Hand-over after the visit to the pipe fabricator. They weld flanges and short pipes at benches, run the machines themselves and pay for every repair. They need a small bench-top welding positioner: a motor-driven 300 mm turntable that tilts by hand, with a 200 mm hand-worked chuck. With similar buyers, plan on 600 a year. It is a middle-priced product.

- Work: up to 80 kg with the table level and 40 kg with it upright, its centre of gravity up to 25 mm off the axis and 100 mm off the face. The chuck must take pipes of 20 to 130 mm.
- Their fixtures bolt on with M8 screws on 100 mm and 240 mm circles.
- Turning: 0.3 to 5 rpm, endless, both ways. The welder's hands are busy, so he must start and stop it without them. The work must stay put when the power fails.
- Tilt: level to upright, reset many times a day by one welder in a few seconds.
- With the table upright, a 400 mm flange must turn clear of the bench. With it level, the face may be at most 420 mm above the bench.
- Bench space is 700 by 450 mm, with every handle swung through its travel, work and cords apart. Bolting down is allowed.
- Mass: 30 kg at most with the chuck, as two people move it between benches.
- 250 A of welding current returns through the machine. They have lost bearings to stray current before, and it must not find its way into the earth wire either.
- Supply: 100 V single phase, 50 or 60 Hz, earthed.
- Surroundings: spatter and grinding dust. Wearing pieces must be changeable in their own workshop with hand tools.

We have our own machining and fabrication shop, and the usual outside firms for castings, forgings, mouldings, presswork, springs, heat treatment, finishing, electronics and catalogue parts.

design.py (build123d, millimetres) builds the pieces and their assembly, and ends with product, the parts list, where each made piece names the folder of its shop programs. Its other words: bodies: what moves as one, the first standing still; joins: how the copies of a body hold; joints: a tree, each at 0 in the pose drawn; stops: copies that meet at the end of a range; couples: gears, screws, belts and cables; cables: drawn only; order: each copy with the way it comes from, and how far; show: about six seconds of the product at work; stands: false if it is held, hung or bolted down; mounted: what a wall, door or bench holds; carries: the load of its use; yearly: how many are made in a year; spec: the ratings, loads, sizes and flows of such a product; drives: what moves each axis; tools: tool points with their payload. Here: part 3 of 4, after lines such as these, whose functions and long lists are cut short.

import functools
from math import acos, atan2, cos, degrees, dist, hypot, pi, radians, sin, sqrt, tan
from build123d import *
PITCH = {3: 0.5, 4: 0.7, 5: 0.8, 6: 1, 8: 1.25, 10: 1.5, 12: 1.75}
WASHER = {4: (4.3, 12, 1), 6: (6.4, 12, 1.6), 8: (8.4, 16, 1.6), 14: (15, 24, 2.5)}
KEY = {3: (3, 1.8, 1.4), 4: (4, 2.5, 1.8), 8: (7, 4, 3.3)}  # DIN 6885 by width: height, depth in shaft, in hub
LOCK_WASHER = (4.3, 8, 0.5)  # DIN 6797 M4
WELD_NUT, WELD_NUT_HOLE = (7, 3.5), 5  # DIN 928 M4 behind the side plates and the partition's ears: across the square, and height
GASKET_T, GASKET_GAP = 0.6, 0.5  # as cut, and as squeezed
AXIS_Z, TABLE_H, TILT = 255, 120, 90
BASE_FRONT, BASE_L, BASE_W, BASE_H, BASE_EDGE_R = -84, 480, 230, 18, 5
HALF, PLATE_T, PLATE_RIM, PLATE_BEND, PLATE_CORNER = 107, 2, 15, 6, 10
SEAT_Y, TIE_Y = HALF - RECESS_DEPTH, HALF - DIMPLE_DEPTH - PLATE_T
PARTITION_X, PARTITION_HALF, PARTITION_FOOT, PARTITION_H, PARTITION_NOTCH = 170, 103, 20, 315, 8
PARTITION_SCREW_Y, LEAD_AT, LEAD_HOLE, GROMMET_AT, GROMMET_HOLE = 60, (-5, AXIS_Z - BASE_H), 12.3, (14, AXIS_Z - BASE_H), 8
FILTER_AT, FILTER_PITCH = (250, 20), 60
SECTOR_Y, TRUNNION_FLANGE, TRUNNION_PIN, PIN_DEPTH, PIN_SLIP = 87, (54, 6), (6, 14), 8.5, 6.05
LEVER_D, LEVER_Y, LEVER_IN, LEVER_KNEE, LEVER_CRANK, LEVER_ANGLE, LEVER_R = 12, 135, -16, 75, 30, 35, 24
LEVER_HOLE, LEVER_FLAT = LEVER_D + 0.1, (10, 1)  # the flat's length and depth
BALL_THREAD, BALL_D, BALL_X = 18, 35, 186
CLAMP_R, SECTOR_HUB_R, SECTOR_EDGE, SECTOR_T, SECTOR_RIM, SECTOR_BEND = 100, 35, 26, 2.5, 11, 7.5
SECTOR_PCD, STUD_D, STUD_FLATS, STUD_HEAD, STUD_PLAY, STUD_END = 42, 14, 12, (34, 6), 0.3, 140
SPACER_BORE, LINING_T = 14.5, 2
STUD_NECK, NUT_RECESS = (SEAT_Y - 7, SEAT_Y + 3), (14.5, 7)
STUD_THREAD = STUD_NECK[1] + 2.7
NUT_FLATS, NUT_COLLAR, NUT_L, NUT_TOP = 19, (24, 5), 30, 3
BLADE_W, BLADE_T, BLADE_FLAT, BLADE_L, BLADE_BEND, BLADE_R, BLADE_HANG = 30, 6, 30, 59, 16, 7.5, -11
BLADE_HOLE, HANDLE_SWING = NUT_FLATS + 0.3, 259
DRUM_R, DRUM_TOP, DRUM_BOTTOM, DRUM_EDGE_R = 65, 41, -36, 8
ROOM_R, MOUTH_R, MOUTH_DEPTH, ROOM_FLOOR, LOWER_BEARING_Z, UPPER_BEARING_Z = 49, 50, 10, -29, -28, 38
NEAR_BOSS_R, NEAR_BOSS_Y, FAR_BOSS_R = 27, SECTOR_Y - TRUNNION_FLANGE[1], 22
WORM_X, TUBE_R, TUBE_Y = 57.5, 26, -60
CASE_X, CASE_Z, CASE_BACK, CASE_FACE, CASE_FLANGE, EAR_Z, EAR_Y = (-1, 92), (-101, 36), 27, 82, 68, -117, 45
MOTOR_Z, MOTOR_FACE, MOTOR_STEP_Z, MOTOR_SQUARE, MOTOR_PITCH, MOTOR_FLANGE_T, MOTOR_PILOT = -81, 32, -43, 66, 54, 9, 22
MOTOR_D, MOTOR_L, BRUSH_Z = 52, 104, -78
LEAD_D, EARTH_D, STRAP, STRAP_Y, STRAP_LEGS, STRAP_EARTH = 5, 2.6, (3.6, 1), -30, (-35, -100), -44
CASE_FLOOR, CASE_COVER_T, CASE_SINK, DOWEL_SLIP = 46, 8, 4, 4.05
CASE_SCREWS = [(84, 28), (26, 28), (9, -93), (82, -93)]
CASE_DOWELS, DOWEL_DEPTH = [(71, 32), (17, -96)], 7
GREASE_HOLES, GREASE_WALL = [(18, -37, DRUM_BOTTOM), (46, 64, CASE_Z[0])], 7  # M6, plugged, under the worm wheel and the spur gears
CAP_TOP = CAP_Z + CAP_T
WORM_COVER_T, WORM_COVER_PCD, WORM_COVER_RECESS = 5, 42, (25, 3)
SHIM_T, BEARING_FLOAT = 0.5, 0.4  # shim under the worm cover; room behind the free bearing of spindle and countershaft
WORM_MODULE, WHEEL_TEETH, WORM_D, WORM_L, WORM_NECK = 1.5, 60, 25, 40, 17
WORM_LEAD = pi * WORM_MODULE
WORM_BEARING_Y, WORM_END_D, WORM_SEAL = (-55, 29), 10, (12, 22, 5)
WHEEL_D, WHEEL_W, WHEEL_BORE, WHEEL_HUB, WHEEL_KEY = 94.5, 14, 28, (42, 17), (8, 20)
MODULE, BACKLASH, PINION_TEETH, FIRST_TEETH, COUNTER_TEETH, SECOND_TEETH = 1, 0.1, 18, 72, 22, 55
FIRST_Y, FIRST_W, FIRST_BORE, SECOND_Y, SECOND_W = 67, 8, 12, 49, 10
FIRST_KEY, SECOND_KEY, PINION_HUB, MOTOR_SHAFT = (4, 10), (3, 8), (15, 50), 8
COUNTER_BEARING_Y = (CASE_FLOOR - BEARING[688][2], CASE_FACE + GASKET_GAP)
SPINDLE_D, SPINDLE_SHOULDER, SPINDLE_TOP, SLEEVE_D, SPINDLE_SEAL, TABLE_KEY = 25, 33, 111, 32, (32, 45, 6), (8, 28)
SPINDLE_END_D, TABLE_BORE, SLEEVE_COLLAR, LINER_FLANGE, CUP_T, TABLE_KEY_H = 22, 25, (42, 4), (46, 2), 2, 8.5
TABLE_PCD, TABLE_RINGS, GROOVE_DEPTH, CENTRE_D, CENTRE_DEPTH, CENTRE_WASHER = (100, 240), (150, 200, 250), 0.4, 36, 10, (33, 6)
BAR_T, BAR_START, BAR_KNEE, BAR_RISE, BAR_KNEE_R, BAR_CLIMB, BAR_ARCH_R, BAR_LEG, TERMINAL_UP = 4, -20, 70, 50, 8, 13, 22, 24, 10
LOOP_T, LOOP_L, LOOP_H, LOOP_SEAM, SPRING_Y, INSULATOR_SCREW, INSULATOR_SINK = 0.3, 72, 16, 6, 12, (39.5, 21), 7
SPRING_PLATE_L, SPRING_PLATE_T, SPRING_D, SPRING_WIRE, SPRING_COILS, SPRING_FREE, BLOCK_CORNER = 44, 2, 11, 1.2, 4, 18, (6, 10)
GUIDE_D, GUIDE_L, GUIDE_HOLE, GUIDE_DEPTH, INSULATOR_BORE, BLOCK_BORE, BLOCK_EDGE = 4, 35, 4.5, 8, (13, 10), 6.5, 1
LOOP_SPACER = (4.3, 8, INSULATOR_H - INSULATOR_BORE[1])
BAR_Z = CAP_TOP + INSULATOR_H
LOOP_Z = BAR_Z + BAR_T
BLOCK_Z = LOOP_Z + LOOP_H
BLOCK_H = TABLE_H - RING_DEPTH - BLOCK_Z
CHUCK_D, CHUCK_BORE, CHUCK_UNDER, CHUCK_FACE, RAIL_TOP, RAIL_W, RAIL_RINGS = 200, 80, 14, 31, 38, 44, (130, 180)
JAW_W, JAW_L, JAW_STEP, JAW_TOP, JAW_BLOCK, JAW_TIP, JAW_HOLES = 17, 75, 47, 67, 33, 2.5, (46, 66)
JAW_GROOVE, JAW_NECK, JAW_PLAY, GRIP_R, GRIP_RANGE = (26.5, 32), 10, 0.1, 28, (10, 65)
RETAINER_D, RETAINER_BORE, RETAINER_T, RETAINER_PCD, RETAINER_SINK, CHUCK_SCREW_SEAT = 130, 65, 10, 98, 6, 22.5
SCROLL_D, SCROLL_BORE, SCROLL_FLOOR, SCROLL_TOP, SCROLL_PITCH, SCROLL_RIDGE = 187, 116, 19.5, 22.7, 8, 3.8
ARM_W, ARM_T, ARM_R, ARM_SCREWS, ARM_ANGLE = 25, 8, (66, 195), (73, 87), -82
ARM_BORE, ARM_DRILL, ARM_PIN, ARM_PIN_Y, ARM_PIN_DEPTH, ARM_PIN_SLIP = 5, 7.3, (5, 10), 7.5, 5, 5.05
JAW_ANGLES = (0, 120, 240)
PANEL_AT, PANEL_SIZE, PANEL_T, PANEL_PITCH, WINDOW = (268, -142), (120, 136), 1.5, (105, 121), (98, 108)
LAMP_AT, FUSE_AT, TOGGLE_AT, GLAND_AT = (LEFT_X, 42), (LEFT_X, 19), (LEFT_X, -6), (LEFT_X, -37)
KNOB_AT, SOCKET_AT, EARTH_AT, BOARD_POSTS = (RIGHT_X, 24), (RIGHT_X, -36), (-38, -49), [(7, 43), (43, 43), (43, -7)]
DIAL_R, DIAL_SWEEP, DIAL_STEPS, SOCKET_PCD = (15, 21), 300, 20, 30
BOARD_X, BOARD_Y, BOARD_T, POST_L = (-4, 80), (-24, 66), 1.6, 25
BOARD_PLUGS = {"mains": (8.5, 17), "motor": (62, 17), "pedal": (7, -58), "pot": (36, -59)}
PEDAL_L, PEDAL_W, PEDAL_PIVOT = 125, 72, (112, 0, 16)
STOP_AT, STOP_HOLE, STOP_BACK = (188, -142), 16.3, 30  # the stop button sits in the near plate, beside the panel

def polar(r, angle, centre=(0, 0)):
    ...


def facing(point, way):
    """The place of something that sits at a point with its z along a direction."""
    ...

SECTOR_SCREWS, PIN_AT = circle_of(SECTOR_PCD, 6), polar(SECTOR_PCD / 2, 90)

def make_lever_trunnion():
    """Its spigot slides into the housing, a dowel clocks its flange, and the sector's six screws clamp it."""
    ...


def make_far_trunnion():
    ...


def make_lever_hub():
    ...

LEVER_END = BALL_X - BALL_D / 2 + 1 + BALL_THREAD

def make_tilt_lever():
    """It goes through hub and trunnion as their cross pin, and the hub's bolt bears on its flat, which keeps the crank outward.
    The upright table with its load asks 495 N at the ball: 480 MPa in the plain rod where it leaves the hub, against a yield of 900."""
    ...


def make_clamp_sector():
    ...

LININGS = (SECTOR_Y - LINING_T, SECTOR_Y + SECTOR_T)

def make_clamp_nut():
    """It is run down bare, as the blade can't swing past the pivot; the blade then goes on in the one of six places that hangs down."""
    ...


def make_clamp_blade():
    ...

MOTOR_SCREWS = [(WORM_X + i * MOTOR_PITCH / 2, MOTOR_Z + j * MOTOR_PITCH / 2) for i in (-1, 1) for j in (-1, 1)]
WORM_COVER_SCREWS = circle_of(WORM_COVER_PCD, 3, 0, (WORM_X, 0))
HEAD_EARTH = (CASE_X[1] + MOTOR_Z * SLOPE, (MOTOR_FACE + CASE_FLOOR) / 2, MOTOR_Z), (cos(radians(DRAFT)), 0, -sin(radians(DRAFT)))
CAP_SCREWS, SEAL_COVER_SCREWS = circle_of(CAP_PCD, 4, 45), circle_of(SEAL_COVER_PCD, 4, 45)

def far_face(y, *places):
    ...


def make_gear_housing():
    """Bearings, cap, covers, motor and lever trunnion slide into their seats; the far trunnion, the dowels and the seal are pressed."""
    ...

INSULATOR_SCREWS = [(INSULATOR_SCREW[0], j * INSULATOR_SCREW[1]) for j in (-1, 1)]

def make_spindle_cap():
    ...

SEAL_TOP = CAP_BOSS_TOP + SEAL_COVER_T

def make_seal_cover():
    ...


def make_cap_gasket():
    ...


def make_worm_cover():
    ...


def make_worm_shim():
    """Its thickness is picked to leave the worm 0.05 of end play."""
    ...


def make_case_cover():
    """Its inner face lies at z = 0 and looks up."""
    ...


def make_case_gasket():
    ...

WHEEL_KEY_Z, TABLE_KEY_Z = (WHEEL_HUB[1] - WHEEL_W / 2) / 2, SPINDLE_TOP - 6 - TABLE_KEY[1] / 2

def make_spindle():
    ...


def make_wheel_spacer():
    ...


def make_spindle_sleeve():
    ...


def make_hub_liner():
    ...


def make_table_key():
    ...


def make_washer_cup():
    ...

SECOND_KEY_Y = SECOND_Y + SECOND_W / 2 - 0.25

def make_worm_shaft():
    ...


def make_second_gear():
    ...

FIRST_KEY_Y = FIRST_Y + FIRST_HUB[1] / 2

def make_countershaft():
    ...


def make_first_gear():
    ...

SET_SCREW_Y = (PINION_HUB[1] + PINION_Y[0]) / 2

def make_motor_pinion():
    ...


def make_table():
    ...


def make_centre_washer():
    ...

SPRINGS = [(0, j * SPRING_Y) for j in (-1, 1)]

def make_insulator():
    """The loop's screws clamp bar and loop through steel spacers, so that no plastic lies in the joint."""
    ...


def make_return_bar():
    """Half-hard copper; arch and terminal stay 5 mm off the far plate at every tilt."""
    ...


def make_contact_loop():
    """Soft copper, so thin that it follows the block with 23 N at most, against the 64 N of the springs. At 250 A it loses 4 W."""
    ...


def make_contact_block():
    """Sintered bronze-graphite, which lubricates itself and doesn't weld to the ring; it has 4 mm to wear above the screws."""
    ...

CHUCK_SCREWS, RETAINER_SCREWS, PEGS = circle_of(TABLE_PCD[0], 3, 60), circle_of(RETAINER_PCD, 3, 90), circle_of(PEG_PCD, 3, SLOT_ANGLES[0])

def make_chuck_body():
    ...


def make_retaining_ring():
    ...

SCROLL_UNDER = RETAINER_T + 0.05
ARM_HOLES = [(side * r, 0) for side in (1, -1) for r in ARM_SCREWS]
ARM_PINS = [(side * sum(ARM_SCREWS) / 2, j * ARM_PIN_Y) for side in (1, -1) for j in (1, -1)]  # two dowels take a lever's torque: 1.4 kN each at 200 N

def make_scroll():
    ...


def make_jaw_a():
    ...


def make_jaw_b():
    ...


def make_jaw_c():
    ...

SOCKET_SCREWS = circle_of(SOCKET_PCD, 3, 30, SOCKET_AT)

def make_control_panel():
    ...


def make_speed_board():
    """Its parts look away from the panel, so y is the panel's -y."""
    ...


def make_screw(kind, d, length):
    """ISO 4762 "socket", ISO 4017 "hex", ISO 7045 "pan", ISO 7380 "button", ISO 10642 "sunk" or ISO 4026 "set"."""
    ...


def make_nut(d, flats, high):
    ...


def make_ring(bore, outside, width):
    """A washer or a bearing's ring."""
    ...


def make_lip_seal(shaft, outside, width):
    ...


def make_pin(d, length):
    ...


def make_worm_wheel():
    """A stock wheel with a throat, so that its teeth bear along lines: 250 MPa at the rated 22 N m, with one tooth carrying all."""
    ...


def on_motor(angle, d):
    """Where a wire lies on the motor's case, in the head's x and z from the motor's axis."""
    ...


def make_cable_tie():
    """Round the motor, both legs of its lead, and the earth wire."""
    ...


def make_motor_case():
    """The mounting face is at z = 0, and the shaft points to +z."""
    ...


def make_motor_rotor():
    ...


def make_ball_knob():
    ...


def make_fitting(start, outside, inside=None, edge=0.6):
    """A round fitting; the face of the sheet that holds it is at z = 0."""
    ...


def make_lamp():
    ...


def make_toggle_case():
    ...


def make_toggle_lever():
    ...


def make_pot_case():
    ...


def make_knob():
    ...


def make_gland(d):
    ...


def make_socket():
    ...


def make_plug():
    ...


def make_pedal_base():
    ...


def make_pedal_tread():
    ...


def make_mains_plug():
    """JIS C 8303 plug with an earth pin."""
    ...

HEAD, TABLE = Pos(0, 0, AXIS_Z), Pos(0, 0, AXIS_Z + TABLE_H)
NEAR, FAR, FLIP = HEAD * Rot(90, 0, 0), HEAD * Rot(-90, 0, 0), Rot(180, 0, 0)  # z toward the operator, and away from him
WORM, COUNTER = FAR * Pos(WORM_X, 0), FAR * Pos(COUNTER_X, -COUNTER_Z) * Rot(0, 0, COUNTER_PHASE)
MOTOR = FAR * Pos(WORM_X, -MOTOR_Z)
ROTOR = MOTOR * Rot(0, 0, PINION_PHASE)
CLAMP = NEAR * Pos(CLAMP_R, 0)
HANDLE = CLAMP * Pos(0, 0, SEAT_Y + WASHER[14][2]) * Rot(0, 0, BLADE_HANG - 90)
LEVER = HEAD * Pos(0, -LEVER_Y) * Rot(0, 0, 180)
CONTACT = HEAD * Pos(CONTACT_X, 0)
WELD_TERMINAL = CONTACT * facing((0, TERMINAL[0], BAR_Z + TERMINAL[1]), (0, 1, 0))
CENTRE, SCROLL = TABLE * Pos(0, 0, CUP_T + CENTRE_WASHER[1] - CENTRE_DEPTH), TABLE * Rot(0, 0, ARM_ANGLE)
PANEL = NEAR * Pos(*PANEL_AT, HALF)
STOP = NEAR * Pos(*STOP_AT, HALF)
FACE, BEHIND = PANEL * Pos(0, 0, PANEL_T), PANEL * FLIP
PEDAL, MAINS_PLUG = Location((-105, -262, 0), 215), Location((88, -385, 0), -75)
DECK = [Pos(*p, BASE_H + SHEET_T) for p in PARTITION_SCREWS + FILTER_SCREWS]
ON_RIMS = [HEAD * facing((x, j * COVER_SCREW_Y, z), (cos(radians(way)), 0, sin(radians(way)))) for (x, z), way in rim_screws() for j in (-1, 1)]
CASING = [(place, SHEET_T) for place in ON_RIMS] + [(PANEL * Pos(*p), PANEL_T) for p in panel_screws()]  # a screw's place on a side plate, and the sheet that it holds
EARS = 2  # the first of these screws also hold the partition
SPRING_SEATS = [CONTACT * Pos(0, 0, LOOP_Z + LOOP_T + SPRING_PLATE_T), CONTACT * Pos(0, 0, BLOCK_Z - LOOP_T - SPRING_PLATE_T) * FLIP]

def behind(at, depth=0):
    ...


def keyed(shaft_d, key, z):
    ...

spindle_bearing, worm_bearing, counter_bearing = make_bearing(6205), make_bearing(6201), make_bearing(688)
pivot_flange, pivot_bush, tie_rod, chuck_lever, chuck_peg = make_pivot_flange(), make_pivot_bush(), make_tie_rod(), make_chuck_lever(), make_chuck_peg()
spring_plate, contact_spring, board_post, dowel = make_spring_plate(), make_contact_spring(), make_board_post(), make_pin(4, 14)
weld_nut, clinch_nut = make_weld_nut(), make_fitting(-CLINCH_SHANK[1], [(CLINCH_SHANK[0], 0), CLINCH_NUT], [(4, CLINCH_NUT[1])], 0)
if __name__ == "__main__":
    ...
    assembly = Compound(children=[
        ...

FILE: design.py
        *[CLAMP * Pos(0, 0, y) * make_ring(SPACER_BORE, STUD_HEAD[0], LINING_T) for y in LININGS],  # Clamp lining
        CLAMP * Pos(0, 0, SEAT_Y) * make_ring(*WASHER[14]),  # Clamp washer-1
        HANDLE * make_clamp_nut(),  # Clamp nut-1
        HANDLE * Pos(0, 0, NUT_COLLAR[1]) * make_clamp_blade(),  # Clamp blade-1
        HANDLE * facing((-NUT_FLATS / 2 - 5, 0, NUT_COLLAR[1] + BLADE_T / 2), (-1, 0, 0)) * make_screw("set", 3, 5),  # Blade screw-1
        HEAD * make_gear_housing(),  # Gear housing-1
        NEAR * make_lever_trunnion(),  # Lever trunnion-1
        FAR * make_far_trunnion(),  # Far trunnion-1
        NEAR * Pos(*PIN_AT, NEAR_BOSS_Y - PIN_DEPTH) * make_pin(*TRUNNION_PIN),  # Trunnion pin-1
        *[HEAD * facing(p, (0, 0, -1)) * make_screw("set", 6, 6) for p in GREASE_HOLES],  # Grease plug
        FAR * Pos(0, 0, -SECTOR_Y - SECTOR_T) * make_clamp_sector(),  # Clamp sector-1
        *[NEAR * Pos(*p, SECTOR_Y + SECTOR_T) * make_screw("button", 6, 20) for p in SECTOR_SCREWS],  # Sector screw
        NEAR * make_lever_hub(),  # Lever hub-1
        NEAR * Pos(0, 0, LEVER_Y + LEVER_D / 2 - LEVER_FLAT[1] + 10) * make_screw("hex", 8, 10),  # Hub bolt-1
        LEVER * make_tilt_lever(),  # Tilt lever-1
        LEVER * Pos(BALL_X, LEVER_CRANK) * Rot(0, -90, 0) * make_ball_knob(),  # Ball knob-1
        HEAD * Pos(0, 0, DRUM_TOP) * make_cap_gasket(),  # Cap gasket-1
        HEAD * make_spindle_cap(),  # Spindle cap-1
        *[HEAD * Pos(*p, CAP_TOP) * make_screw("socket", 5, 16) for p in CAP_SCREWS],  # Cap screw
        HEAD * make_seal_cover(),  # Seal cover-1
        *[HEAD * Pos(*p, SEAL_TOP) * make_screw("socket", 4, 16) for p in SEAL_COVER_SCREWS],  # Seal cover screw
        HEAD * Pos(0, 0, SEAL_TOP - SPINDLE_SEAL[2]) * make_lip_seal(*SPINDLE_SEAL),  # Spindle seal-1
        *[HEAD * Pos(0, 0, z) * spindle_bearing[0] for z in (LOWER_BEARING_Z, UPPER_BEARING_Z)],  # Spindle bearing inner
        *[HEAD * Pos(0, 0, z) * spindle_bearing[1] for z in (LOWER_BEARING_Z, UPPER_BEARING_Z)],  # Spindle bearing outer
        HEAD * make_spindle(),  # Spindle-1
        HEAD * make_wheel_spacer(),  # Wheel spacer-1
        HEAD * make_worm_wheel(),  # Worm wheel-1
        HEAD * keyed(WHEEL_BORE, WHEEL_KEY, WHEEL_KEY_Z),  # Wheel key-1
        HEAD * make_spindle_sleeve(),  # Spindle sleeve-1
        HEAD * make_hub_liner(),  # Hub liner-1
        HEAD * Pos(SPINDLE_END_D / 2 - KEY[TABLE_KEY[0]][1], 0, TABLE_KEY_Z) * Rot(0, 90, 0) * make_table_key(),  # Table key-1
        TABLE * make_table(),  # Table-1
        TABLE * Pos(0, 0, -CENTRE_DEPTH) * make_washer_cup(),  # Washer cup-1
        CENTRE * make_centre_washer(),  # Centre washer-1
        CENTRE * Pos(0, 0, -0.04) * make_screw("sunk", 8, 20),  # Centre screw-1
        WORM * make_worm_shaft(),  # Worm shaft-1
        *[WORM * Pos(0, 0, y) * worm_bearing[0] for y in WORM_BEARING_Y],  # Worm bearing inner
        *[WORM * Pos(0, 0, y) * worm_bearing[1] for y in WORM_BEARING_Y],  # Worm bearing outer
        WORM * Pos(0, 0, CASE_FLOOR - WORM_SEAL[2]) * make_lip_seal(*WORM_SEAL),  # Worm seal-1
        NEAR * Pos(WORM_X, 0, -TUBE_Y) * make_worm_shim(),  # Worm shim-1
        NEAR * Pos(WORM_X, 0, SHIM_T - TUBE_Y) * make_worm_cover(),  # Worm cover-1
        *[NEAR * Pos(*p, WORM_COVER_T + SHIM_T - TUBE_Y) * make_screw("socket", 4, 12) for p in WORM_COVER_SCREWS],  # Worm cover screw
        WORM * keyed(WORM_END_D, SECOND_KEY, SECOND_KEY_Y),  # Second key-1
        WORM * Pos(0, 0, SECOND_Y) * make_second_gear(),  # Second gear-1
        WORM * Pos(0, 0, SECOND_Y + SECOND_W) * make_ring(4.3, 16, 1.5),  # Gear washer-1
        WORM * Pos(0, 0, SECOND_Y + SECOND_W + 1.5) * make_screw("socket", 4, 8),  # Gear screw-1
        COUNTER * make_countershaft(),  # Countershaft-1
        COUNTER * keyed(FIRST_BORE, FIRST_KEY, FIRST_KEY_Y),  # First key-1
        COUNTER * Pos(0, 0, FIRST_Y) * make_first_gear(),  # First gear-1
        *[COUNTER * Pos(0, 0, y) * counter_bearing[0] for y in COUNTER_BEARING_Y],  # Counter bearing inner
        *[COUNTER * Pos(0, 0, y) * counter_bearing[1] for y in COUNTER_BEARING_Y],  # Counter bearing outer
        MOTOR * Pos(0, 0, MOTOR_FACE) * make_motor_case(),  # Motor case-1
        NEAR * Pos(WORM_X, MOTOR_Z, -STRAP_Y) * make_cable_tie(),  # Cable tie-1
        ROTOR * Pos(0, 0, MOTOR_FACE) * make_motor_rotor(),  # Motor rotor-1
        ROTOR * make_motor_pinion(),  # Motor pinion-1
        ROTOR * facing((MOTOR_SHAFT / 2 - 0.5 + 4, 0, SET_SCREW_Y), (1, 0, 0)) * make_screw("set", 4, 4),  # Pinion screw-1
        *[NEAR * Pos(*p, MOTOR_FLANGE_T - MOTOR_FACE) * make_screw("socket", 5, 16) for p in MOTOR_SCREWS],  # Motor screw
        NEAR * Pos(0, 0, -CASE_FACE - GASKET_T) * make_case_gasket(),  # Case gasket-1
        NEAR * Pos(0, 0, -CASE_FACE - GASKET_GAP) * make_case_cover(),  # Case cover-1
        *[HEAD * place * dowel for place in far_face(CASE_FACE - 6, *CASE_DOWELS)],  # Case dowel
        *[HEAD * place * make_screw("socket", 4, 12) for place in far_face(CASE_FACE + GASKET_GAP + CASE_COVER_T - CASE_SINK, *CASE_SCREWS)],  # Case screw
        CONTACT * Pos(0, 0, CAP_TOP) * make_insulator(),  # Insulator-1
        *[HEAD * Pos(*p, BAR_Z - INSULATOR_SINK) * make_screw("socket", 4, 20) for p in INSULATOR_SCREWS],  # Insulator screw
        CONTACT * Pos(0, 0, BAR_Z) * make_return_bar(),  # Return bar-1
        CONTACT * Pos(0, 0, LOOP_Z) * make_contact_loop(),  # Contact loop-1
        *[seat * Pos(0, 0, -SPRING_PLATE_T) * spring_plate for seat in SPRING_SEATS],  # Spring plate
        *[seat * Pos(*p) * clinch_nut for seat in SPRING_SEATS for p in SPRINGS],  # Clinch nut
        *[SPRING_SEATS[0] * Pos(*p) * contact_spring for p in SPRINGS],  # Contact spring
        CONTACT * Pos(0, 0, BAR_Z - GUIDE_DEPTH) * make_pin(GUIDE_D, GUIDE_L),  # Guide pin-1
        *[CONTACT * Pos(*p, CAP_TOP + INSULATOR_BORE[1]) * make_ring(*LOOP_SPACER) for p in SPRINGS],  # Loop spacer
        *[CONTACT * Pos(*p, CAP_TOP + INSULATOR_BORE[1]) * FLIP * make_ring(*WASHER[4]) for p in SPRINGS],  # Loop washer
        *[CONTACT * Pos(*p, CAP_TOP + INSULATOR_BORE[1] - WASHER[4][2]) * FLIP * make_screw("socket", 4, 20) for p in SPRINGS],  # Loop screw
        CONTACT * Pos(0, 0, BLOCK_Z) * make_contact_block(),  # Contact block-1

        *[CONTACT * Pos(*p, BLOCK_Z + BLOCK_H - BLOCK_BORE) * make_screw("button", 4, 10) for p in SPRINGS],  # Block screw
        *[WELD_TERMINAL * Pos(0, 0, k * WASHER[8][2]) * make_ring(*WASHER[8]) for k in (0, 1)],  # Terminal washer
        WELD_TERMINAL * Pos(0, 0, 2 * WASHER[8][2]) * make_screw("hex", 8, 16),  # Terminal bolt-1
        WELD_TERMINAL * Pos(0, 0, -BAR_T) * FLIP * make_nut(8, 13, 6.8),  # Terminal nut-1
        TABLE * make_chuck_body(),  # Chuck body-1
        TABLE * make_retaining_ring(),  # Retaining ring-1
        *[TABLE * Pos(*p) * chuck_peg for p in PEGS],  # Chuck peg
        *[TABLE * Pos(*p, RETAINER_SINK) * FLIP * make_screw("socket", 5, 12) for p in RETAINER_SCREWS],  # Ring screw
        *[TABLE * Pos(*p, CHUCK_SCREW_SEAT) * make_screw("socket", 8, 35) for p in CHUCK_SCREWS],  # Chuck screw
        SCROLL * make_scroll(),  # Scroll-1
        *[SCROLL * Location((0, 0, SCROLL_UNDER - ARM_T), a) * chuck_lever for a in (0, 180)],  # Chuck lever
        *[SCROLL * Pos(*p, SCROLL_UNDER + ARM_PIN_DEPTH - ARM_PIN[1]) * make_pin(*ARM_PIN) for p in ARM_PINS],  # Lever dowel
        *[SCROLL * Pos(*p, SCROLL_UNDER - ARM_T + ARM_BORE) * FLIP * make_screw("socket", 5, 8) for p in ARM_HOLES],  # Lever screw
        TABLE * Rot(0, 0, JAW_ANGLES[0]) * Pos(GRIP_R, 0) * make_jaw_a(),  # Jaw A-1
        TABLE * Rot(0, 0, JAW_ANGLES[1]) * Pos(GRIP_R, 0) * make_jaw_b(),  # Jaw B-1
        TABLE * Rot(0, 0, JAW_ANGLES[2]) * Pos(GRIP_R, 0) * make_jaw_c(),  # Jaw C-1
        PANEL * make_control_panel(),  # Control panel-1
        FACE * Pos(*LAMP_AT) * make_lamp(),  # Lamp-1
        FACE * Pos(*FUSE_AT) * make_fitting(-28, [(10, -10), (12, 0), (16, 4), (13.5, 14)]),  # Fuse holder-1
        STOP * make_fitting(-STOP_BACK, [(15, -12), (16, 0), (24, 2), (18, 12), (30, 24)]),  # Stop button-1
        STOP * Pos(0, 0, -PLATE_T) * FLIP * make_nut(16, 20, 5),  # Stop nut-1
        FACE * Pos(*TOGGLE_AT) * make_toggle_case(),  # Toggle case-1
        FACE * Pos(*TOGGLE_AT, 3) * make_toggle_lever(),  # Toggle lever-1
        *[place * make_nut(12, 14, 2.5) for place in (behind(LAMP_AT), behind(FUSE_AT), FACE * Pos(*TOGGLE_AT))],  # Panel nut
        FACE * Pos(*GLAND_AT) * make_gland(16),  # Cord gland-1
        behind(GLAND_AT) * make_nut(16, 20, 5),  # Gland nut-1
        FACE * Pos(*KNOB_AT) * make_pot_case(),  # Speed pot case-1
        FACE * Pos(*KNOB_AT) * make_fitting(-8.95, [(6, 16)], edge=0.4),  # Speed pot shaft-1
        FACE * Pos(*KNOB_AT) * make_nut(9, 11, 2),  # Pot nut-1
        FACE * Pos(*KNOB_AT) * make_knob(),  # Speed knob-1
        FACE * Pos(*SOCKET_AT) * make_socket(),  # Pedal socket-1
        *[FACE * Pos(*p, 2) * make_screw("pan", 3, 8) for p in SOCKET_SCREWS],  # Socket screw
        *[behind(p) * make_nut(3, 5.5, 2.4) for p in SOCKET_SCREWS],  # Socket nut
        FACE * Pos(*SOCKET_AT) * make_plug(),  # Pedal plug-1
        FACE * Pos(*EARTH_AT) * make_screw("pan", 4, 12),  # Earth screw-1
        *[behind(EARTH_AT, LOCK_WASHER[2] + 3.2 * k) * make_nut(4, 7, 3.2) for k in (0, 1)],  # Earth nut
        *[place * make_ring(*LOCK_WASHER) for place in (behind(EARTH_AT), DECK[0], HEAD * facing(*HEAD_EARTH))],  # Lock washer
        HEAD * facing(*HEAD_EARTH) * Pos(0, 0, LOCK_WASHER[2]) * make_screw("pan", 4, 8),  # Head earth screw-1
        *[behind(p) * board_post for p in BOARD_POSTS],  # Board post
        BEHIND * Pos(0, 0, POST_L) * make_speed_board(),  # Speed board-1
        *[place * make_screw("pan", 3, 8) for place in [FACE * Pos(*p) for p in BOARD_POSTS] + [behind(p, POST_L + BOARD_T) for p in BOARD_POSTS]],  # Board screw
        PEDAL * make_pedal_base(),  # Foot switch base-1
        PEDAL * make_pedal_tread(),  # Foot switch tread-1
        MAINS_PLUG * make_mains_plug(),  # Mains plug-1
    ])


# ---------------------------------------------------------------- product
BLUE, PLATED, DARK, STEEL = "#2279cf paint", "zinc steel", "blackened steel", "steel"
PAINTED_OVER, BLACK_SCREWS = ("Cap screw", "Seal cover screw", "Worm cover screw", "Case screw", "Grease plug"), ("Chuck screw", "Ring screw", "Lever screw", "Blade screw")


def made(name, material, finish, **more):
    return {name: {"folder": name.lower().replace(" ", "_"), "material": material, "finish": finish, **more}}


def bought(name, what, finish=PLATED, **more):
    return {name: {"bought": what, "finish": finish, **more}}


def thread(male, d, pitch, start, end):
    """A thread between two points, or between two heights on the z axis."""
    start, end = (p if isinstance(p, tuple) else (0, 0, p) for p in (start, end))
    return {"male": male, "d": d, "pitch": pitch, "from": start, "to": end}


def copies(name, first, last=None):
    return [f"{name}-{k}" for k in (range(first, last + 1) if last else range(1, first + 1))]


def one(*names):
    return [f"{name}-1" for name in names]


def bearing(name, k):
    return [f"{name} bearing inner-{k}", f"{name} bearing outer-{k}"]


def put(what, way=None, travel=30, **more):
    return {"put": [what] if isinstance(what, str) else what, **({"from": way, "travel": travel} if way else {}), **more}


def group(name, *steps):
    return {"group": name, "steps": list(steps)}


def spot(place, *point):
    return [round(v, 2) for v in (place * Pos(*point)).position]


def way_of(place, *direction):
    return [round(v, 4) for v in (place * Pos(*direction)).position - place.position]


def cable(d, finish, *points):
    """Points are (place, direction) on the frame, or (body, place, direction)."""
    return {"d": d, "finish": finish, "through": [list(p) if len(p) == 3 else ["frame", *p] for p in points]}


UP, DOWN, FORE, AFT, OUT, IN = [0, 0, 1], [0, 0, -1], [-1, 0, 0], [1, 0, 0], [0, -1, 0], [0, 1, 0]
JAW_TRAVEL = [r - GRIP_R for r in GRIP_RANGE]
JAW_RATIO = -SCROLL_PITCH / 360
RATIOS = (WHEEL_TEETH, SECOND_TEETH / COUNTER_TEETH, FIRST_TEETH / PINION_TEETH)
KEY_NAME = "parallel key DIN 6885 A {0}x{2}x{1}".format
MOTOR_NAME = "permanent-magnet DC motor 90 V 30 W 3000 rpm"
TOOTHED_NAME = "toothed lock washer DIN 6797 M4"
TOGGLE_NAME = "toggle switch, two poles, on-off-on, 125 V 6 A"
POT_NAME = "potentiometer 24 mm, 10 kOhm, linear, insulated for 250 V, with a plastic shaft"
PEDAL_NAME = "foot switch 250 V 6 A, sprung"
TABLE_AXIS = dict(at=[0, 0, AXIS_Z], axis=UP)

pieces = {
    **made("Base", "aluminium A356", BLUE), **made("Near plate", "steel DC01", BLUE), **made("Far plate", "steel DC01", BLUE),
    **made("Tie rod", "free-cutting steel 11SMnPb30", DARK), **made("Cover", "steel DC01", BLUE), **made("Front panel", "steel DC01", BLUE),
    **made("Partition", "steel DC01", BLUE), **made("Pivot flange", "free-cutting steel 11SMnPb30", PLATED), **made("Pivot bush", "phosphor bronze", "bronze"),
    **made("Clamp stud", "steel C45", PLATED, threads=[thread(True, 12, 1.75, STUD_THREAD, STUD_END)]),
    **made("Clamp spacer", "free-cutting steel 11SMnPb30", PLATED),
    **made("Clamp nut", "free-cutting steel 11SMnPb30", DARK, threads=[thread(False, 12, 1.75, NUT_RECESS[1], NUT_L)]), **made("Clamp blade", "mild steel S235", DARK),
    **made("Gear housing", "aluminium A356", BLUE), **made("Lever trunnion", "steel C45", STEEL), **made("Far trunnion", "steel C45", STEEL),
    **made("Clamp sector", "steel DC01", "chrome"),
    **made("Lever hub", "free-cutting steel 11SMnPb30", PLATED),
    **made("Tilt lever", "alloy steel 42CrMo4", PLATED, threads=[thread(True, 12, 1.75, (LEVER_END, LEVER_CRANK, 0), (LEVER_END - BALL_THREAD, LEVER_CRANK, 0))]),
    **made("Cap gasket", "rubber NBR", "black rubber"), **made("Case gasket", "rubber NBR", "black rubber"),
    **made("Spindle cap", "aluminium A356", BLUE), **made("Seal cover", "aluminium 6061-T6", BLUE),
    **made("Worm cover", "aluminium 6061-T6", BLUE), **made("Case cover", "aluminium 6061-T6", BLUE), **made("Worm shim", "stainless steel 304", "stainless steel"),
    **made("Spindle", "steel C45", STEEL), **made("Wheel spacer", "steel C45", STEEL), **made("Spindle sleeve", "steel C45", STEEL),
    **made("Worm shaft", "steel C45", STEEL),
    **bought("Worm wheel", "stock worm wheel with a throat, axial module 1.5, 60 teeth, for a 25 mm worm, bore 28 H7 with keyway", "bronze", material="phosphor bronze"),
    **made("Second gear", "steel C45", STEEL), **made("Countershaft", "steel C45", STEEL), **made("First gear", "steel C45", STEEL), **made("Motor pinion", "steel C45", STEEL),
    **made("Table", "cast iron", PLATED), **made("Centre washer", "free-cutting steel 11SMnPb30", PLATED),
    **{k: v for name in ("Hub liner", "Table key", "Washer cup", "Insulator") for k, v in made(name, "phenolic laminate", "#8c4a22 plastic").items()},
    **made("Return bar", "copper", "copper"), **made("Contact loop", "copper", "copper"),
    **made("Spring plate", "steel DC01", PLATED), **made("Contact spring", "stainless steel 304", "stainless steel"),
    **made("Contact block", "sintered bronze", "bronze"), **made("Chuck peg", "free-cutting steel 11SMnPb30", DARK),
    **made("Chuck body", "cast iron", "#2f5562 paint"), **made("Retaining ring", "mild steel S235", DARK), **made("Scroll", "alloy steel 42CrMo4", DARK),
    **made("Chuck lever", "mild steel S235", DARK), **{k: v for j in "ABC" for k, v in made(f"Jaw {j}", "case-hardening steel 16MnCr5", DARK).items()},
    **made("Control panel", "steel DC01", "#d9cfa8 paint"), **made("Speed board", "FR4", "green plastic"),
    **{name: {"bought": size, "finish": BLUE if name in PAINTED_OVER else DARK if name in BLACK_SCREWS else PLATED} for name, size in {
        "Foot screw": "ISO4762 M5x20", "Foot nut": "ISO4032 M5", "Tie bolt": "ISO4017 M8x16", "Casing screw": "ISO7045 M4x8", "Deck screw": "ISO7045 M4x8",
        "Flange washer": "ISO7089 M6", "Flange bolt": "ISO4017 M6x16", "Flange nut": "ISO4032 M6", "Grease plug": "ISO4026 M6x6",
        "Trunnion pin": "ISO2338 6x14", "Sector screw": "ISO7380 M6x20", "Hub bolt": "ISO4017 M8x10", "Cap screw": "ISO4762 M5x16",
        "Seal cover screw": "ISO4762 M4x16", "Centre screw": "ISO10642 M8x20", "Worm cover screw": "ISO4762 M4x12", "Gear screw": "ISO4762 M4x8",
        "Blade screw": "ISO4026 M3x5", "Pinion screw": "ISO4026 M4x4", "Motor screw": "ISO4762 M5x16", "Case dowel": "ISO2338 4x14", "Case screw": "ISO4762 M4x12",
        "Insulator screw": "ISO4762 M4x20", "Clinch nut": "CLINCH M4", "Loop screw": "ISO4762 M4x20", "Block screw": "ISO7380 M4x10",
        "Terminal washer": "ISO7089 M8", "Terminal bolt": "ISO4017 M8x16", "Terminal nut": "ISO4032 M8", "Ring screw": "ISO4762 M5x12", "Chuck screw": "ISO4762 M8x35",
        "Lever screw": "ISO4762 M5x8", "Lever dowel": "ISO2338 5x10", "Socket screw": "ISO7045 M3x8", "Socket nut": "ISO4032 M3", "Earth screw": "ISO7045 M4x12",
        "Earth nut": "ISO4032 M4", "Head earth screw": "ISO7045 M4x8", "Board screw": "ISO7045 M3x8"}.items()},
    **{f"{name} bearing {ring}": {"bought": f"BEARING {size}"} for name, size in (("Spindle", 6205), ("Worm", 6201), ("Counter", 688)) for ring in ("inner", "outer")},
    **{f"{name} key": {"bought": KEY_NAME(*size, KEY[size[0]][0]), "material": "steel C45", "finish": STEEL}
       for name, size in (("Wheel", WHEEL_KEY), ("First", FIRST_KEY), ("Second", SECOND_KEY))},
    **bought("Clamp washer", "small washer ISO 7092 M14", material="mild steel S235"), **bought("Gear washer", "wide washer 4.3x16x1.5", material="mild steel S235"),
    **bought("Loop washer", "wide washer ISO 7093 M4", material="mild steel S235"), **bought("Loop spacer", "spacer sleeve 4.3x8x10", material="mild steel S235"),
    **bought("Cable tie", "cable tie 3.6 x 250", "black plastic", material="PA6", flexible=True),
    **bought("Lock washer", TOOTHED_NAME, material="spring steel"), **bought("Casing washer", TOOTHED_NAME, material="spring steel"),
    **bought("Weld nut", "square weld nut DIN 928 M4", BLUE, material="mild steel S235", threads=[thread(False, 4, 0.7, 0, WELD_NUT[1])]),
    **bought("Clamp lining", "friction washer 14.5x34x2 of moulded brake lining", "#4a4038 plastic", material="bakelite"),
    **bought("Guide pin", "grooved pin ISO 8745 4x35", STEEL, material="free-cutting steel 11SMnPb30"),
    **bought("Spindle seal", "radial shaft seal 32x45x6", "black rubber", material="rubber NBR"),
    **bought("Worm seal", "radial shaft seal 12x22x5", "black rubber", material="rubber NBR"),
    **bought("Grommet", "cable grommet 4 x 8", "black rubber", material="rubber EPDM"),
    **bought("Ball knob", "ball knob 35 mm with an M12 steel bush", "black plastic", material="bakelite", threads=[thread(False, 12, 1.75, BALL_D / 2 - 1, BALL_D / 2 - BALL_THREAD - 2)]),
    **bought("Motor case", MOTOR_NAME, grams=720), **bought("Motor rotor", MOTOR_NAME, STEEL, grams=280),
    **bought("Noise filter", "mains noise filter in a plastic case, 250 V 3 A", "black plastic", material="PBT-GF30", grams=70),
    **bought("Lamp", "neon pilot lamp 100 V 0.1 W", "#f07818 plastic", grams=8, threads=[thread(True, 12, 0.75, 0, -10)]),
    **bought("Fuse holder", "panel fuse holder with fuse 5x20, 250 V 2 A", "black plastic", grams=10, threads=[thread(True, 12, 0.75, 0, -10)]),
    **bought("Stop button", "latching stop button for a 16 mm hole, red 30 mm head, two opening contacts, 250 V 3 A", "#c8201c plastic", grams=20, threads=[thread(True, 16, 1, 0, -12)]),
    **bought("Stop nut", "panel nut M16x1", material="brass C360", threads=[thread(False, 16, 1, 0, 5)]),
    **bought("Toggle case", TOGGLE_NAME, grams=25, threads=[thread(True, 12, 0.75, -PANEL_T, 7)]), **bought("Toggle lever", TOGGLE_NAME, "chrome", grams=3),
    **bought("Panel nut", "panel nut M12x0.75", material="brass C360", threads=[thread(False, 12, 0.75, 0, 2.5)]),
    **bought("Cord gland", "GLAND M16", "white plastic"), **bought("Lead gland", "GLAND M12", "white plastic"),
    **bought("Lead gland nut", "gland locknut M12x1.5", "white plastic", grams=1, threads=[thread(False, 12, 1.5, 0, 5)]),
    **bought("Gland nut", "gland locknut M16x1.5", "white plastic", grams=2, threads=[thread(False, 16, 1.5, 0, 5)]),
    **bought("Speed pot case", POT_NAME, grams=20, threads=[thread(True, 9, 0.75, -PANEL_T, 6)]), **bought("Speed pot shaft", POT_NAME, grams=5),
    **bought("Pot nut", "panel nut M9x0.75", material="brass C360", threads=[thread(False, 9, 0.75, 0, 2)]),
    **bought("Speed knob", "push-on knob 27 mm for a knurled 6 mm shaft", "black plastic", material="ABS"),
    **bought("Pedal socket", "round flanged socket, three poles, keyed, 250 V 5 A", "nickel", grams=30, threads=[thread(True, 21, 1, 4, 12)]),
    **bought("Pedal plug", "round cable plug, three poles, keyed, 250 V 5 A", "nickel", grams=35, threads=[thread(False, 21, 1, 5, 12)]),
    **bought("Board post", "hexagon spacer M3x25", "brass", material="brass C360", threads=[thread(False, 3, 0.5, 0, POST_L)]),
    **bought("Foot switch base", PEDAL_NAME, "#4b9497 plastic", grams=170), **bought("Foot switch tread", PEDAL_NAME, "#4b9497 plastic", grams=60),
    **bought("Mains plug", "moulded mains plug with earth pin, 125 V 7 A", "black plastic", grams=30),
}

bodies = {
    "frame": ["Base-1"],
    "head": one("Gear housing", "Lever trunnion", "Far trunnion", "Trunnion pin", "Clamp sector", "Lever hub", "Hub bolt", "Tilt lever", "Cable tie",
                "Ball knob", "Cap gasket", "Spindle cap", "Seal cover", "Spindle seal", "Worm seal", "Worm cover", "Motor case", "Case gasket", "Case cover",
                "Insulator", "Return bar", "Contact loop", "Guide pin", "Contact block", "Terminal bolt", "Terminal nut", "Worm shim", "Head earth screw")
    + ["Lock washer-3"]
    + [copy for name, count in {"Sector screw": 6, "Cap screw": 4, "Seal cover screw": 4, "Worm cover screw": 3, "Motor screw": 4, "Case dowel": 2, "Case screw": 4,
                                "Insulator screw": 2, "Spring plate": 2, "Clinch nut": 4, "Contact spring": 2, "Loop screw": 2, "Block screw": 2, "Terminal washer": 2,
                                "Loop spacer": 2, "Loop washer": 2, "Grease plug": 2,
                                "Spindle bearing outer": 2, "Worm bearing outer": 2, "Counter bearing outer": 2}.items() for copy in copies(name, count)],
    "table": one("Table", "Spindle", "Wheel spacer", "Worm wheel", "Wheel key", "Spindle sleeve", "Hub liner", "Table key", "Washer cup", "Centre washer", "Centre screw",
                 "Chuck body", "Retaining ring")
    + copies("Spindle bearing inner", 2) + copies("Chuck peg", 3) + copies("Ring screw", 3) + copies("Chuck screw", 3),
    "worm": one("Worm shaft", "Second key", "Second gear", "Gear washer", "Gear screw") + copies("Worm bearing inner", 2),
    "countershaft": one("Countershaft", "First key", "First gear") + copies("Counter bearing inner", 2),
    "rotor": one("Motor rotor", "Motor pinion", "Pinion screw"),
    "clamp stud": one("Clamp stud", "Clamp lining"),
    "clamp handle": one("Clamp nut", "Clamp blade", "Blade screw"),
    "scroll": one("Scroll") + copies("Chuck lever", 2) + copies("Lever dowel", 4) + copies("Lever screw", 4),
    **{f"jaw {j}": one(f"Jaw {j}") for j in "ABC"},
    "speed knob": one("Speed pot shaft", "Speed knob"),
    "toggle": one("Toggle lever"),
    "pedal": one("Foot switch tread"),
}

joints = [
    {"name": "tilt", "type": "hinge", "on": "frame", "moves": "head", "at": [0, 0, AXIS_Z], "axis": OUT, "range": [0, TILT],
     "after": {"clamp": 90}, "holds_by": ["Clamp sector-1", "Clamp lining-2"]},
    {"name": "rotation", "type": "hinge", "on": "head", "moves": "table", **TABLE_AXIS},
    {"name": "worm", "type": "hinge", "on": "head", "moves": "worm", "at": spot(WORM, 0, 0, 0), "axis": IN},
    {"name": "countershaft", "type": "hinge", "on": "head", "moves": "countershaft", "at": spot(COUNTER, 0, 0, FIRST_Y), "axis": IN},
    {"name": "motor", "type": "hinge", "on": "head", "moves": "rotor", "at": spot(MOTOR, 0, 0, 0), "axis": IN},
    # the stud floats by as much as the nut is backed off; its range is that of a quarter turn
    {"name": "clamp stud", "type": "slide", "on": "frame", "moves": "clamp stud", "at": spot(CLAMP, 0, 0, SEAT_Y), "axis": IN, "range": [0, PITCH[12] / 4], "after": {"clamp": 90}},
    {"name": "clamp", "type": "screw", "on": "clamp stud", "moves": "clamp handle", "at": spot(HANDLE, 0, 0, NUT_L / 2), "axis": OUT, "pitch": PITCH[12], "range": [0, HANDLE_SWING],
     "holds_by": ["Clamp nut-1", "Clamp washer-1"]},
    # the scroll has no stops, and turns on until the jaws meet or come out; its range is that of the rated grip
    {"name": "chuck", "type": "hinge", "on": "table", "moves": "scroll", "at": spot(TABLE, 0, 0, CHUCK_UNDER), "axis": UP, "range": sorted(t / JAW_RATIO for t in JAW_TRAVEL),
     "holds_by": ["Jaw A-1", "Scroll-1"]},
    *[{"name": f"jaw {j}", "type": "slide", "on": "table", "moves": f"jaw {j}", "at": spot(TABLE, *polar(GRIP_R + JAW_L / 2, a), CHUCK_FACE), "axis": [*polar(1, a), 0],
       "range": JAW_TRAVEL, "comes_out": True} for j, a in zip("ABC", JAW_ANGLES)],
    {"name": "speed", "type": "hinge", "on": "frame", "moves": "speed knob", "at": spot(FACE, *KNOB_AT, 0), "axis": IN, "range": [-DIAL_SWEEP / 2, DIAL_SWEEP / 2],
     "holds_by": ["Speed pot shaft-1", "Speed pot case-1"]},
    {"name": "direction", "type": "hinge", "on": "frame", "moves": "toggle", "at": spot(FACE, *TOGGLE_AT, 3), "axis": UP, "range": [-15, 15],
     "holds_by": ["Toggle lever-1", "Toggle case-1"]},
    {"name": "pedal", "type": "hinge", "on": "frame", "moves": "pedal", "at": spot(PEDAL, *PEDAL_PIVOT), "axis": way_of(PEDAL, 0, -1, 0), "range": [0, 4],
     "holds_by": ["Foot switch tread-1", "Foot switch base-1"]},
]

EAR_NUTS, RIM_NUTS = copies("Weld nut", EARS), copies("Weld nut", EARS + 1, len(ON_RIMS))
PANEL_NUTS, PANEL_WASHERS, PANEL_SCREWS = (copies(name, len(ON_RIMS) + 1, len(CASING)) for name in ("Weld nut", "Casing washer", "Casing screw"))
WELD_NUTS = {"Near plate-1": RIM_NUTS[::2] + PANEL_NUTS, "Far plate-1": RIM_NUTS[1::2], "Partition-1": EAR_NUTS}

joins = [
    *[[f"Pivot bush-{k}", f"Pivot flange-{k}", "press"] for k in (1, 2)],
    *[[nut, plate, "weld"] for plate, nuts in WELD_NUTS.items() for nut in nuts],  # projection welds
    *[[f"Clinch nut-{k}", f"Spring plate-{(k + 1) // 2}", "press"] for k in range(1, 5)],
    ["Clamp lining-1", "Clamp stud-1", "glue"], ["Clamp lining-2", "Clamp spacer-1", "glue"],
    *[[copy, "Retaining ring-1", "press"] for copy in copies("Chuck peg", 3)], *[[copy, "Scroll-1", "press"] for copy in copies("Lever dowel", 4)],
    ["Cable tie-1", "Motor case-1", "tie"],
    *[[copy, "Gear housing-1", "press"] for copy in one("Far trunnion", "Trunnion pin", "Worm seal") + copies("Case dowel", 2)],
    ["Spindle seal-1", "Seal cover-1", "press"], ["Guide pin-1", "Insulator-1", "press"], ["First gear-1", "Countershaft-1", "press"],
    *[[f"{name} bearing inner-{k}", shaft, "press"] for name, shaft in (("Spindle", "Spindle-1"), ("Worm", "Worm shaft-1"), ("Counter", "Countershaft-1")) for k in (1, 2)],
    ["Speed knob-1", "Speed pot shaft-1", "press"], ["Grommet-1", "Partition-1", "snap"],
]


def pivot_steps(k, way):
    first = 6 * k - 5
    return [put(f"Pivot flange-{k}", way), put(f"Pivot bush-{k}", [-v for v in way]), put(copies("Flange washer", first, first + 5), way),
            put(copies("Flange bolt", first, first + 5), way), put(copies("Flange nut", first, first + 5), [-v for v in way])]


order = [
    group("worm", put("Worm shaft-1"), put(bearing("Worm", 1), OUT)),
    group("seal", put("Seal cover-1"), put("Spindle seal-1", UP)),
    group("cap", put("Spindle cap-1"), put(bearing("Spindle", 2), UP), put("@seal", UP), put(copies("Seal cover screw", 4), UP)),
    # each bearing is pressed on by its inner ring, with the spindle's other end on the anvil; the upper one by a tube that passes inside the seal's lip
    group("spindle", put("Spindle-1"), put("Wheel key-1", AFT, 15), put("Worm wheel-1", DOWN, 50), put("Wheel spacer-1", DOWN), put(bearing("Spindle", 1), DOWN),
          put("@cap", UP, 80)),
    group("upper seat", put("Spring plate-2"), put(copies("Clinch nut", 3, 4), DOWN)),
    group("springs", put("Spring plate-1"), put(copies("Clinch nut", 2), UP), put(copies("Contact spring", 2), UP), put("@upper seat", UP)),
    group("contact", put("Insulator-1"), put("Return bar-1", UP), put("Contact loop-1", UP), put("@springs", AFT), put("Guide pin-1", UP, 40),
          *[put(copies(name, 2), DOWN, 40) for name in ("Loop spacer", "Loop washer", "Loop screw")], put("Contact block-1", UP), put(copies("Block screw", 2), UP),
          put("Terminal washer-1", IN), put("Terminal washer-2", IN), put("Terminal bolt-1", IN), put("Terminal nut-1", OUT, 10)),
    group("countershaft", put("Countershaft-1"), put("First key-1", way_of(COUNTER, 1, 0, 0), 15), put("First gear-1", IN),
          put(bearing("Counter", 1), OUT, 15), put(bearing("Counter", 2), IN, 15)),
    group("motor", put(one("Motor case", "Motor rotor")), put("Motor pinion-1", IN, 40), put("Pinion screw-1", way_of(ROTOR, 1, 0, 0), 15)),
    group("stud", put("Clamp stud-1"), put("Clamp lining-1", OUT, 60)),
    group("spacer", put("Clamp spacer-1"), put("Clamp lining-2", IN)),
    group("sector", put("Clamp sector-1"), put("@stud", IN, 60)),
    group("head", put("Gear housing-1"), put("Trunnion pin-1", OUT), put("Far trunnion-1", IN), put(copies("Grease plug", 2), DOWN, 10), put(bearing("Worm", 2), OUT, 105),
          put("Cap gasket-1", UP), put("@spindle", UP, 80), put(copies("Cap screw", 4), UP), put("Spindle sleeve-1", UP, 70),
          # the worm is screwed through the wheel's throat, while a sleeve from the gear case backs the inner bearing's ring
          put("@worm", OUT, 130, lead=WORM_LEAD, at=spot(WORM, 0, 0, 0)), put("Worm shim-1", OUT), put("Worm cover-1", OUT), put(copies("Worm cover screw", 3), OUT), put("Worm seal-1", IN, 50),
          put("Second key-1", AFT, 5), put("Second gear-1", IN, 40), put("Gear washer-1", IN), put("Gear screw-1", IN, 40), put("@countershaft", IN, 50),
          put("@motor", OUT, 55), put(copies("Motor screw", 4), OUT), put(copies("Case dowel", 2), IN), put("Case gasket-1", IN, 40), put("Case cover-1", IN, 40),
          put(copies("Case screw", 4), IN), put("Cable tie-1", in_place="tied"), put("Lever trunnion-1", OUT), put("@sector", OUT, 70), put(copies("Sector screw", 6), OUT), put("@spacer", OUT, 60),
          put("Lock washer-3", AFT), put("Head earth screw-1", HEAD_EARTH[1])),
    group("panel", put("Control panel-1"), put(one("Lamp", "Fuse holder", "Cord gland", "Pedal socket", "Earth screw"), OUT, 40),
          put(one("Toggle case", "Toggle lever"), IN, 35), put(one("Speed pot case", "Speed pot shaft"), IN),
          put("Lock washer-1", IN), put(copies("Panel nut", 2) + one("Gland nut", "Earth nut"), IN, 35), put(["Panel nut-3", "Pot nut-1"] + copies("Socket screw", 3), OUT),
          put(copies("Socket nut", 3) + ["Earth nut-2"], IN), put("Speed knob-1", OUT), put(copies("Board post", 3), IN), put(copies("Board screw", 3), OUT)),
    group("near side", put("Near plate-1"), put(WELD_NUTS["Near plate-1"], IN), *pivot_steps(1, OUT),
          put("@panel", OUT, 40), put(PANEL_WASHERS, OUT), put(PANEL_SCREWS, OUT),
          put("Stop button-1", OUT, 40), put("Stop nut-1", IN, 35),
          put("Speed board-1", IN), put(copies("Board screw", 4, 6), IN)),
    group("far side", put("Far plate-1"), put(WELD_NUTS["Far plate-1"], OUT), *pivot_steps(2, IN)),
    group("partition", put("Partition-1"), put(EAR_NUTS, DOWN)),
    group("lever", put("Tilt lever-1"), put("Ball knob-1", FORE)),
    group("scroll", put("Scroll-1"), put(copies("Lever dowel", 4), DOWN), put(copies("Chuck lever", 2), DOWN), put(copies("Lever screw", 4), DOWN)),
    group("chuck", put("Chuck body-1"), *[put(f"Jaw {j}-1", [*polar(1, a), 0], 80) for j, a in zip("ABC", JAW_ANGLES)], put("@scroll", DOWN),
          put("Retaining ring-1", DOWN), put(copies("Ring screw", 3), DOWN), put(copies("Chuck peg", 3), DOWN, 10)),
    put("Base-1"), put("@far side", UP), put(copies("Foot screw", 4), DOWN), put(copies("Foot nut", 4), UP, 10),
    put("@partition", OUT, 220), put(one("Grommet", "Lead gland"), AFT, 15), put("Lead gland nut-1", FORE, 15),
    put("Noise filter-1", UP), put("Lock washer-2", UP), put(copies("Deck screw", 4), UP),
    put(copies("Tie rod", 2), OUT), put(copies("Tie bolt", 2), IN), put("@head", OUT, 40),
    put("@near side", OUT, 70), put(copies("Foot screw", 5, 8), DOWN), put(copies("Foot nut", 5, 6), path=[[0, 0, 12], [0, 40, 0], [-200, 0, 0]]), put(copies("Foot nut", 7, 8), path=[[0, 0, 12], [0, 45, 0], [200, 0, 0]]),
    put(copies("Tie bolt", 3, 4), OUT),
    put("Clamp washer-1", OUT, 45), put("Clamp nut-1", OUT, 45), put("Clamp blade-1", OUT), put("Blade screw-1", way_of(HANDLE, -1, 0, 0), 10),
    put("Lever hub-1", OUT, 40), put("@lever", FORE, 45), put("Hub bolt-1", OUT),
    put("@contact", UP, 50), put(copies("Insulator screw", 2), UP),
    put("Hub liner-1", UP, 50), put("Table key-1", AFT, 15), put("Table-1", UP, 50), put("Washer cup-1", UP), put("Centre washer-1", UP), put("Centre screw-1", UP),
    put("Cover-1", [1, 0, 1]), put("Front panel-1", FORE),
    *[put(copies(name, 2 * k + 1, 2 * k + 2), way_of(place, 0, 0, 1), 12) for k, place in enumerate(ON_RIMS[::2]) for name in ("Casing washer", "Casing screw")],
    put("@chuck", UP), put(copies("Chuck screw", 3), UP, 45),
    put("Pedal plug-1", OUT), put(one("Foot switch base", "Foot switch tread"), UP), put("Mains plug-1", UP),
]


def back(at, depth):
    """A point so deep behind the control panel."""
    return spot(behind(at), 0, 0, depth)


def lead(d, finish, start, end, rise=30):
    """A wire between two points behind the panel, in a loop that stands off them."""
    top = [(start[0] + end[0]) / 2, max(start[1], end[1]) + rise, (start[2] + end[2]) / 2]
    return cable(d, finish, (start, IN), (top, [end[0] - start[0], 0, end[2] - start[2]]), (end, OUT))


PLUG = {name: spot(BEHIND, *at, POST_L + BOARD_T) for name, at in BOARD_PLUGS.items()}
CORD_END, EARTH = back(GLAND_AT, 6.5), back(EARTH_AT, 10.5)
FUSE, TOGGLE, LAMP = back(FUSE_AT, 26.5), back(TOGGLE_AT, 20), back(LAMP_AT, 20.5)
STOP_END = spot(STOP, 0, 0, -STOP_BACK)
FILTER_IN, FILTER_OUT = ([FILTER_AT[0] + i * 12, FILTER_AT[1], BASE_H + 24] for i in (-1, 1))
LEAD_WAY, EARTH_WAY = ([PARTITION_X, y, BASE_H + z] for y, z in (LEAD_AT, GROMMET_AT))
LEGS, EARTH_LEG = [on_motor(a, LEAD_D) for a in STRAP_LEGS], on_motor(STRAP_EARTH, EARTH_D)


def beside(point, dx=0, dz=0):
    return [point[0] + dx, point[1], point[2] + dz]


def by_motor(at, y, way):
    """A point on the head, so far from the motor's axis."""
    return "head", spot(HEAD, WORM_X + at[0], y, MOTOR_Z + at[1]), way


# Rails: mains, 100 V AC, 0.5 A, from the cord through both poles of the stop button, the 2 A fuse and the noise filter to J1 of the speed board; the lamp hangs behind the fuse;
#   135 V DC from the board's bridge, chopped to 90 V at most and cut off at 0.75 A; 12 V from its zener diode, with 9 mA for the 4 mA of the regulator.
#   Both are live. A safe 12 V, 12 mA, comes from the board's isolated supply, for the foot switch alone.
# Motor: Q1 of the board, J2, the crossed outer poles of the toggle, then from its middle poles the two-core lead through the partition's gland.
#   The toggle's middle position opens both poles.
# Foot switch: its cord, the keyed socket and J3, behind an optocoupler; letting go stops the table. Speed knob: J4, on the live side, so its pot is insulated.
#   Three trimmers, set before the cover goes on, put the knob's ends at 0.3 and 5 rpm, and match the load compensation to the motor.
# There is no brake, encoder, sensor or fan.
# Earth, 1.25 mm2: from the cord to its own stud on the panel, and from there to the socket's third pole, the base and the gear housing;
#   toothed washers bond the side plates and covers. The cord's earth core is the last to go taut if the cord slips in its gland.
# Motor lead and earth wire leave the partition level with the tilt axis, and hang in a loop to the tie on the motor: 210 mm for the 130 that the tilt asks.
# The welding return runs from the table through contact block, loop and bar to the terminal. Insulator, hub liner, table key and washer cup keep it off earth.
# The wires end in crimped lugs and plugs, which are not drawn
cables = [
    cable(7, "black rubber", (spot(MAINS_PLUG, 0, 0, 11), way_of(MAINS_PLUG, -1, 0, 0)), ([84, -315, 4], [1, 2, 0]), ([125, -262, 4], [1, 1, 0]),
          ([185, -212, 8], [1, 0.8, 0.3]), ([238, -165, 58], [0.4, 1, 0.9]), (spot(FACE, *GLAND_AT, 26), IN), (CORD_END, IN)),
    cable(8, "black rubber", (spot(FACE, *SOCKET_AT, 20), OUT), (spot(FACE, *SOCKET_AT, 46), OUT), ([318, -215, 42], [0.3, -1, -0.8]), ([300, -280, 4], [-1, -0.7, 0]),
          ([160, -318, 4], [-1, -0.1, 0]), ([82, -322, 12], FORE), ([28, -300, 4], [-0.3, 1, 0]), ([8, -228, 4], [-0.7, 1, 0]), ([-42, -212, 6], [-1, -0.2, 0]),
          (spot(PEDAL, -20, 0, 16), way_of(PEDAL, 1, 0, 0))),
    *[lead(2, colour, beside(CORD_END, 2 * i), beside(STOP_END, 3, 3 * i), 20) for i, colour in ((-1, "black plastic"), (1, "white plastic"))],  # cord to stop button
    lead(2, "black plastic", beside(STOP_END, -3, 3), beside(FUSE, -3), 34),  # live
    cable(2, "black plastic", (beside(FUSE, 3), IN), ([245, -20, 110], [0, 1, -1]), (beside(FILTER_IN, 4), DOWN)),
    cable(2, "white plastic", (beside(STOP_END, -3, -3), IN), ([218, -25, 95], [1, 1, -1]), (beside(FILTER_IN, -4), DOWN)),  # neutral
    lead(EARTH_D, "green plastic", beside(CORD_END, 0, -2), EARTH, 50), lead(EARTH_D, "green plastic", EARTH, beside(back(SOCKET_AT, 14.5), 0, -5), 35),
    cable(EARTH_D, "green plastic", (EARTH, IN), ([205, -72, 52], [-1, 1, -1]), (spot(DECK[0], 0, 0, 3.5), DOWN)),
    cable(4, "grey plastic", (FILTER_OUT, UP), ([278, -15, 92], [0.3, -1, 0.4]), (PLUG["mains"], OUT)),
    lead(1.5, "black plastic", beside(FUSE, 0, 3), beside(LAMP, 2), 20),  # lamp
    cable(1.5, "white plastic", (beside(FILTER_IN, -7), UP), ([228, -12, 118], UP), (beside(LAMP, -2), OUT)),
    *[lead(1.5, colour, beside(PLUG["motor"], 2.5 * i), beside(TOGGLE, 9, 4 * i), 45) for i, colour in ((1, "red plastic"), (-1, "blue plastic"))],
    *[cable(1.5, colour, (beside(TOGGLE, 11, 4 * i), IN), (back((TOGGLE_AT[0], TOGGLE_AT[1] + 11 * i), 32), FORE), (beside(TOGGLE, -9, -4 * i), OUT))
      for i, colour in ((1, "red plastic"), (-1, "blue plastic"))],  # crossed links
    lead(3, "grey plastic", back(SOCKET_AT, 14.5), PLUG["pedal"], 55),
    cable(3, "grey plastic", (spot(BEHIND, KNOB_AT[0], -KNOB_AT[1] - 12, 8), UP), ([299, -97, 180], UP), ([302, -74, 196], IN), ([304, -56, 184], DOWN), (PLUG["pot"], OUT)),
    cable(LEAD_D, "black rubber", (TOGGLE, IN), ([232, -38, 155], [-0.2, 0.2, 1]), ([220, -10, 232], [-0.3, 0.1, 1]), (beside(LEAD_WAY, 24), FORE), (beside(LEAD_WAY, -8), FORE),
          by_motor(polar(59, STRAP_LEGS[0]), -48, OUT), by_motor(LEGS[0], -48, IN), by_motor(LEGS[0], -8, IN), by_motor(on_motor(sum(STRAP_LEGS) / 2, LEAD_D), 8, [-1, 0, -0.4]),
          by_motor(LEGS[1], -8, OUT), by_motor(LEGS[1], -42, OUT), by_motor(polar(MOTOR_D / 2 - 1, STRAP_LEGS[1] - 35), -60, [-0.2, -0.3, 1])),
    cable(EARTH_D, "green plastic", (spot(DECK[0], 0, 0, 3.5), UP), ([192, -20, 120], [0, 0.4, 1]), ([190, 14, 238], UP), (beside(EARTH_WAY, 6), FORE), (beside(EARTH_WAY, -6), FORE),
          by_motor(polar(59, STRAP_EARTH), -54, OUT), by_motor(EARTH_LEG, -54, IN), by_motor(EARTH_LEG, -24, IN), by_motor(polar(42, -20), 18, IN),
          ("head", spot(HEAD * facing(*HEAD_EARTH), 0, 0, 3.5), FORE)),
]
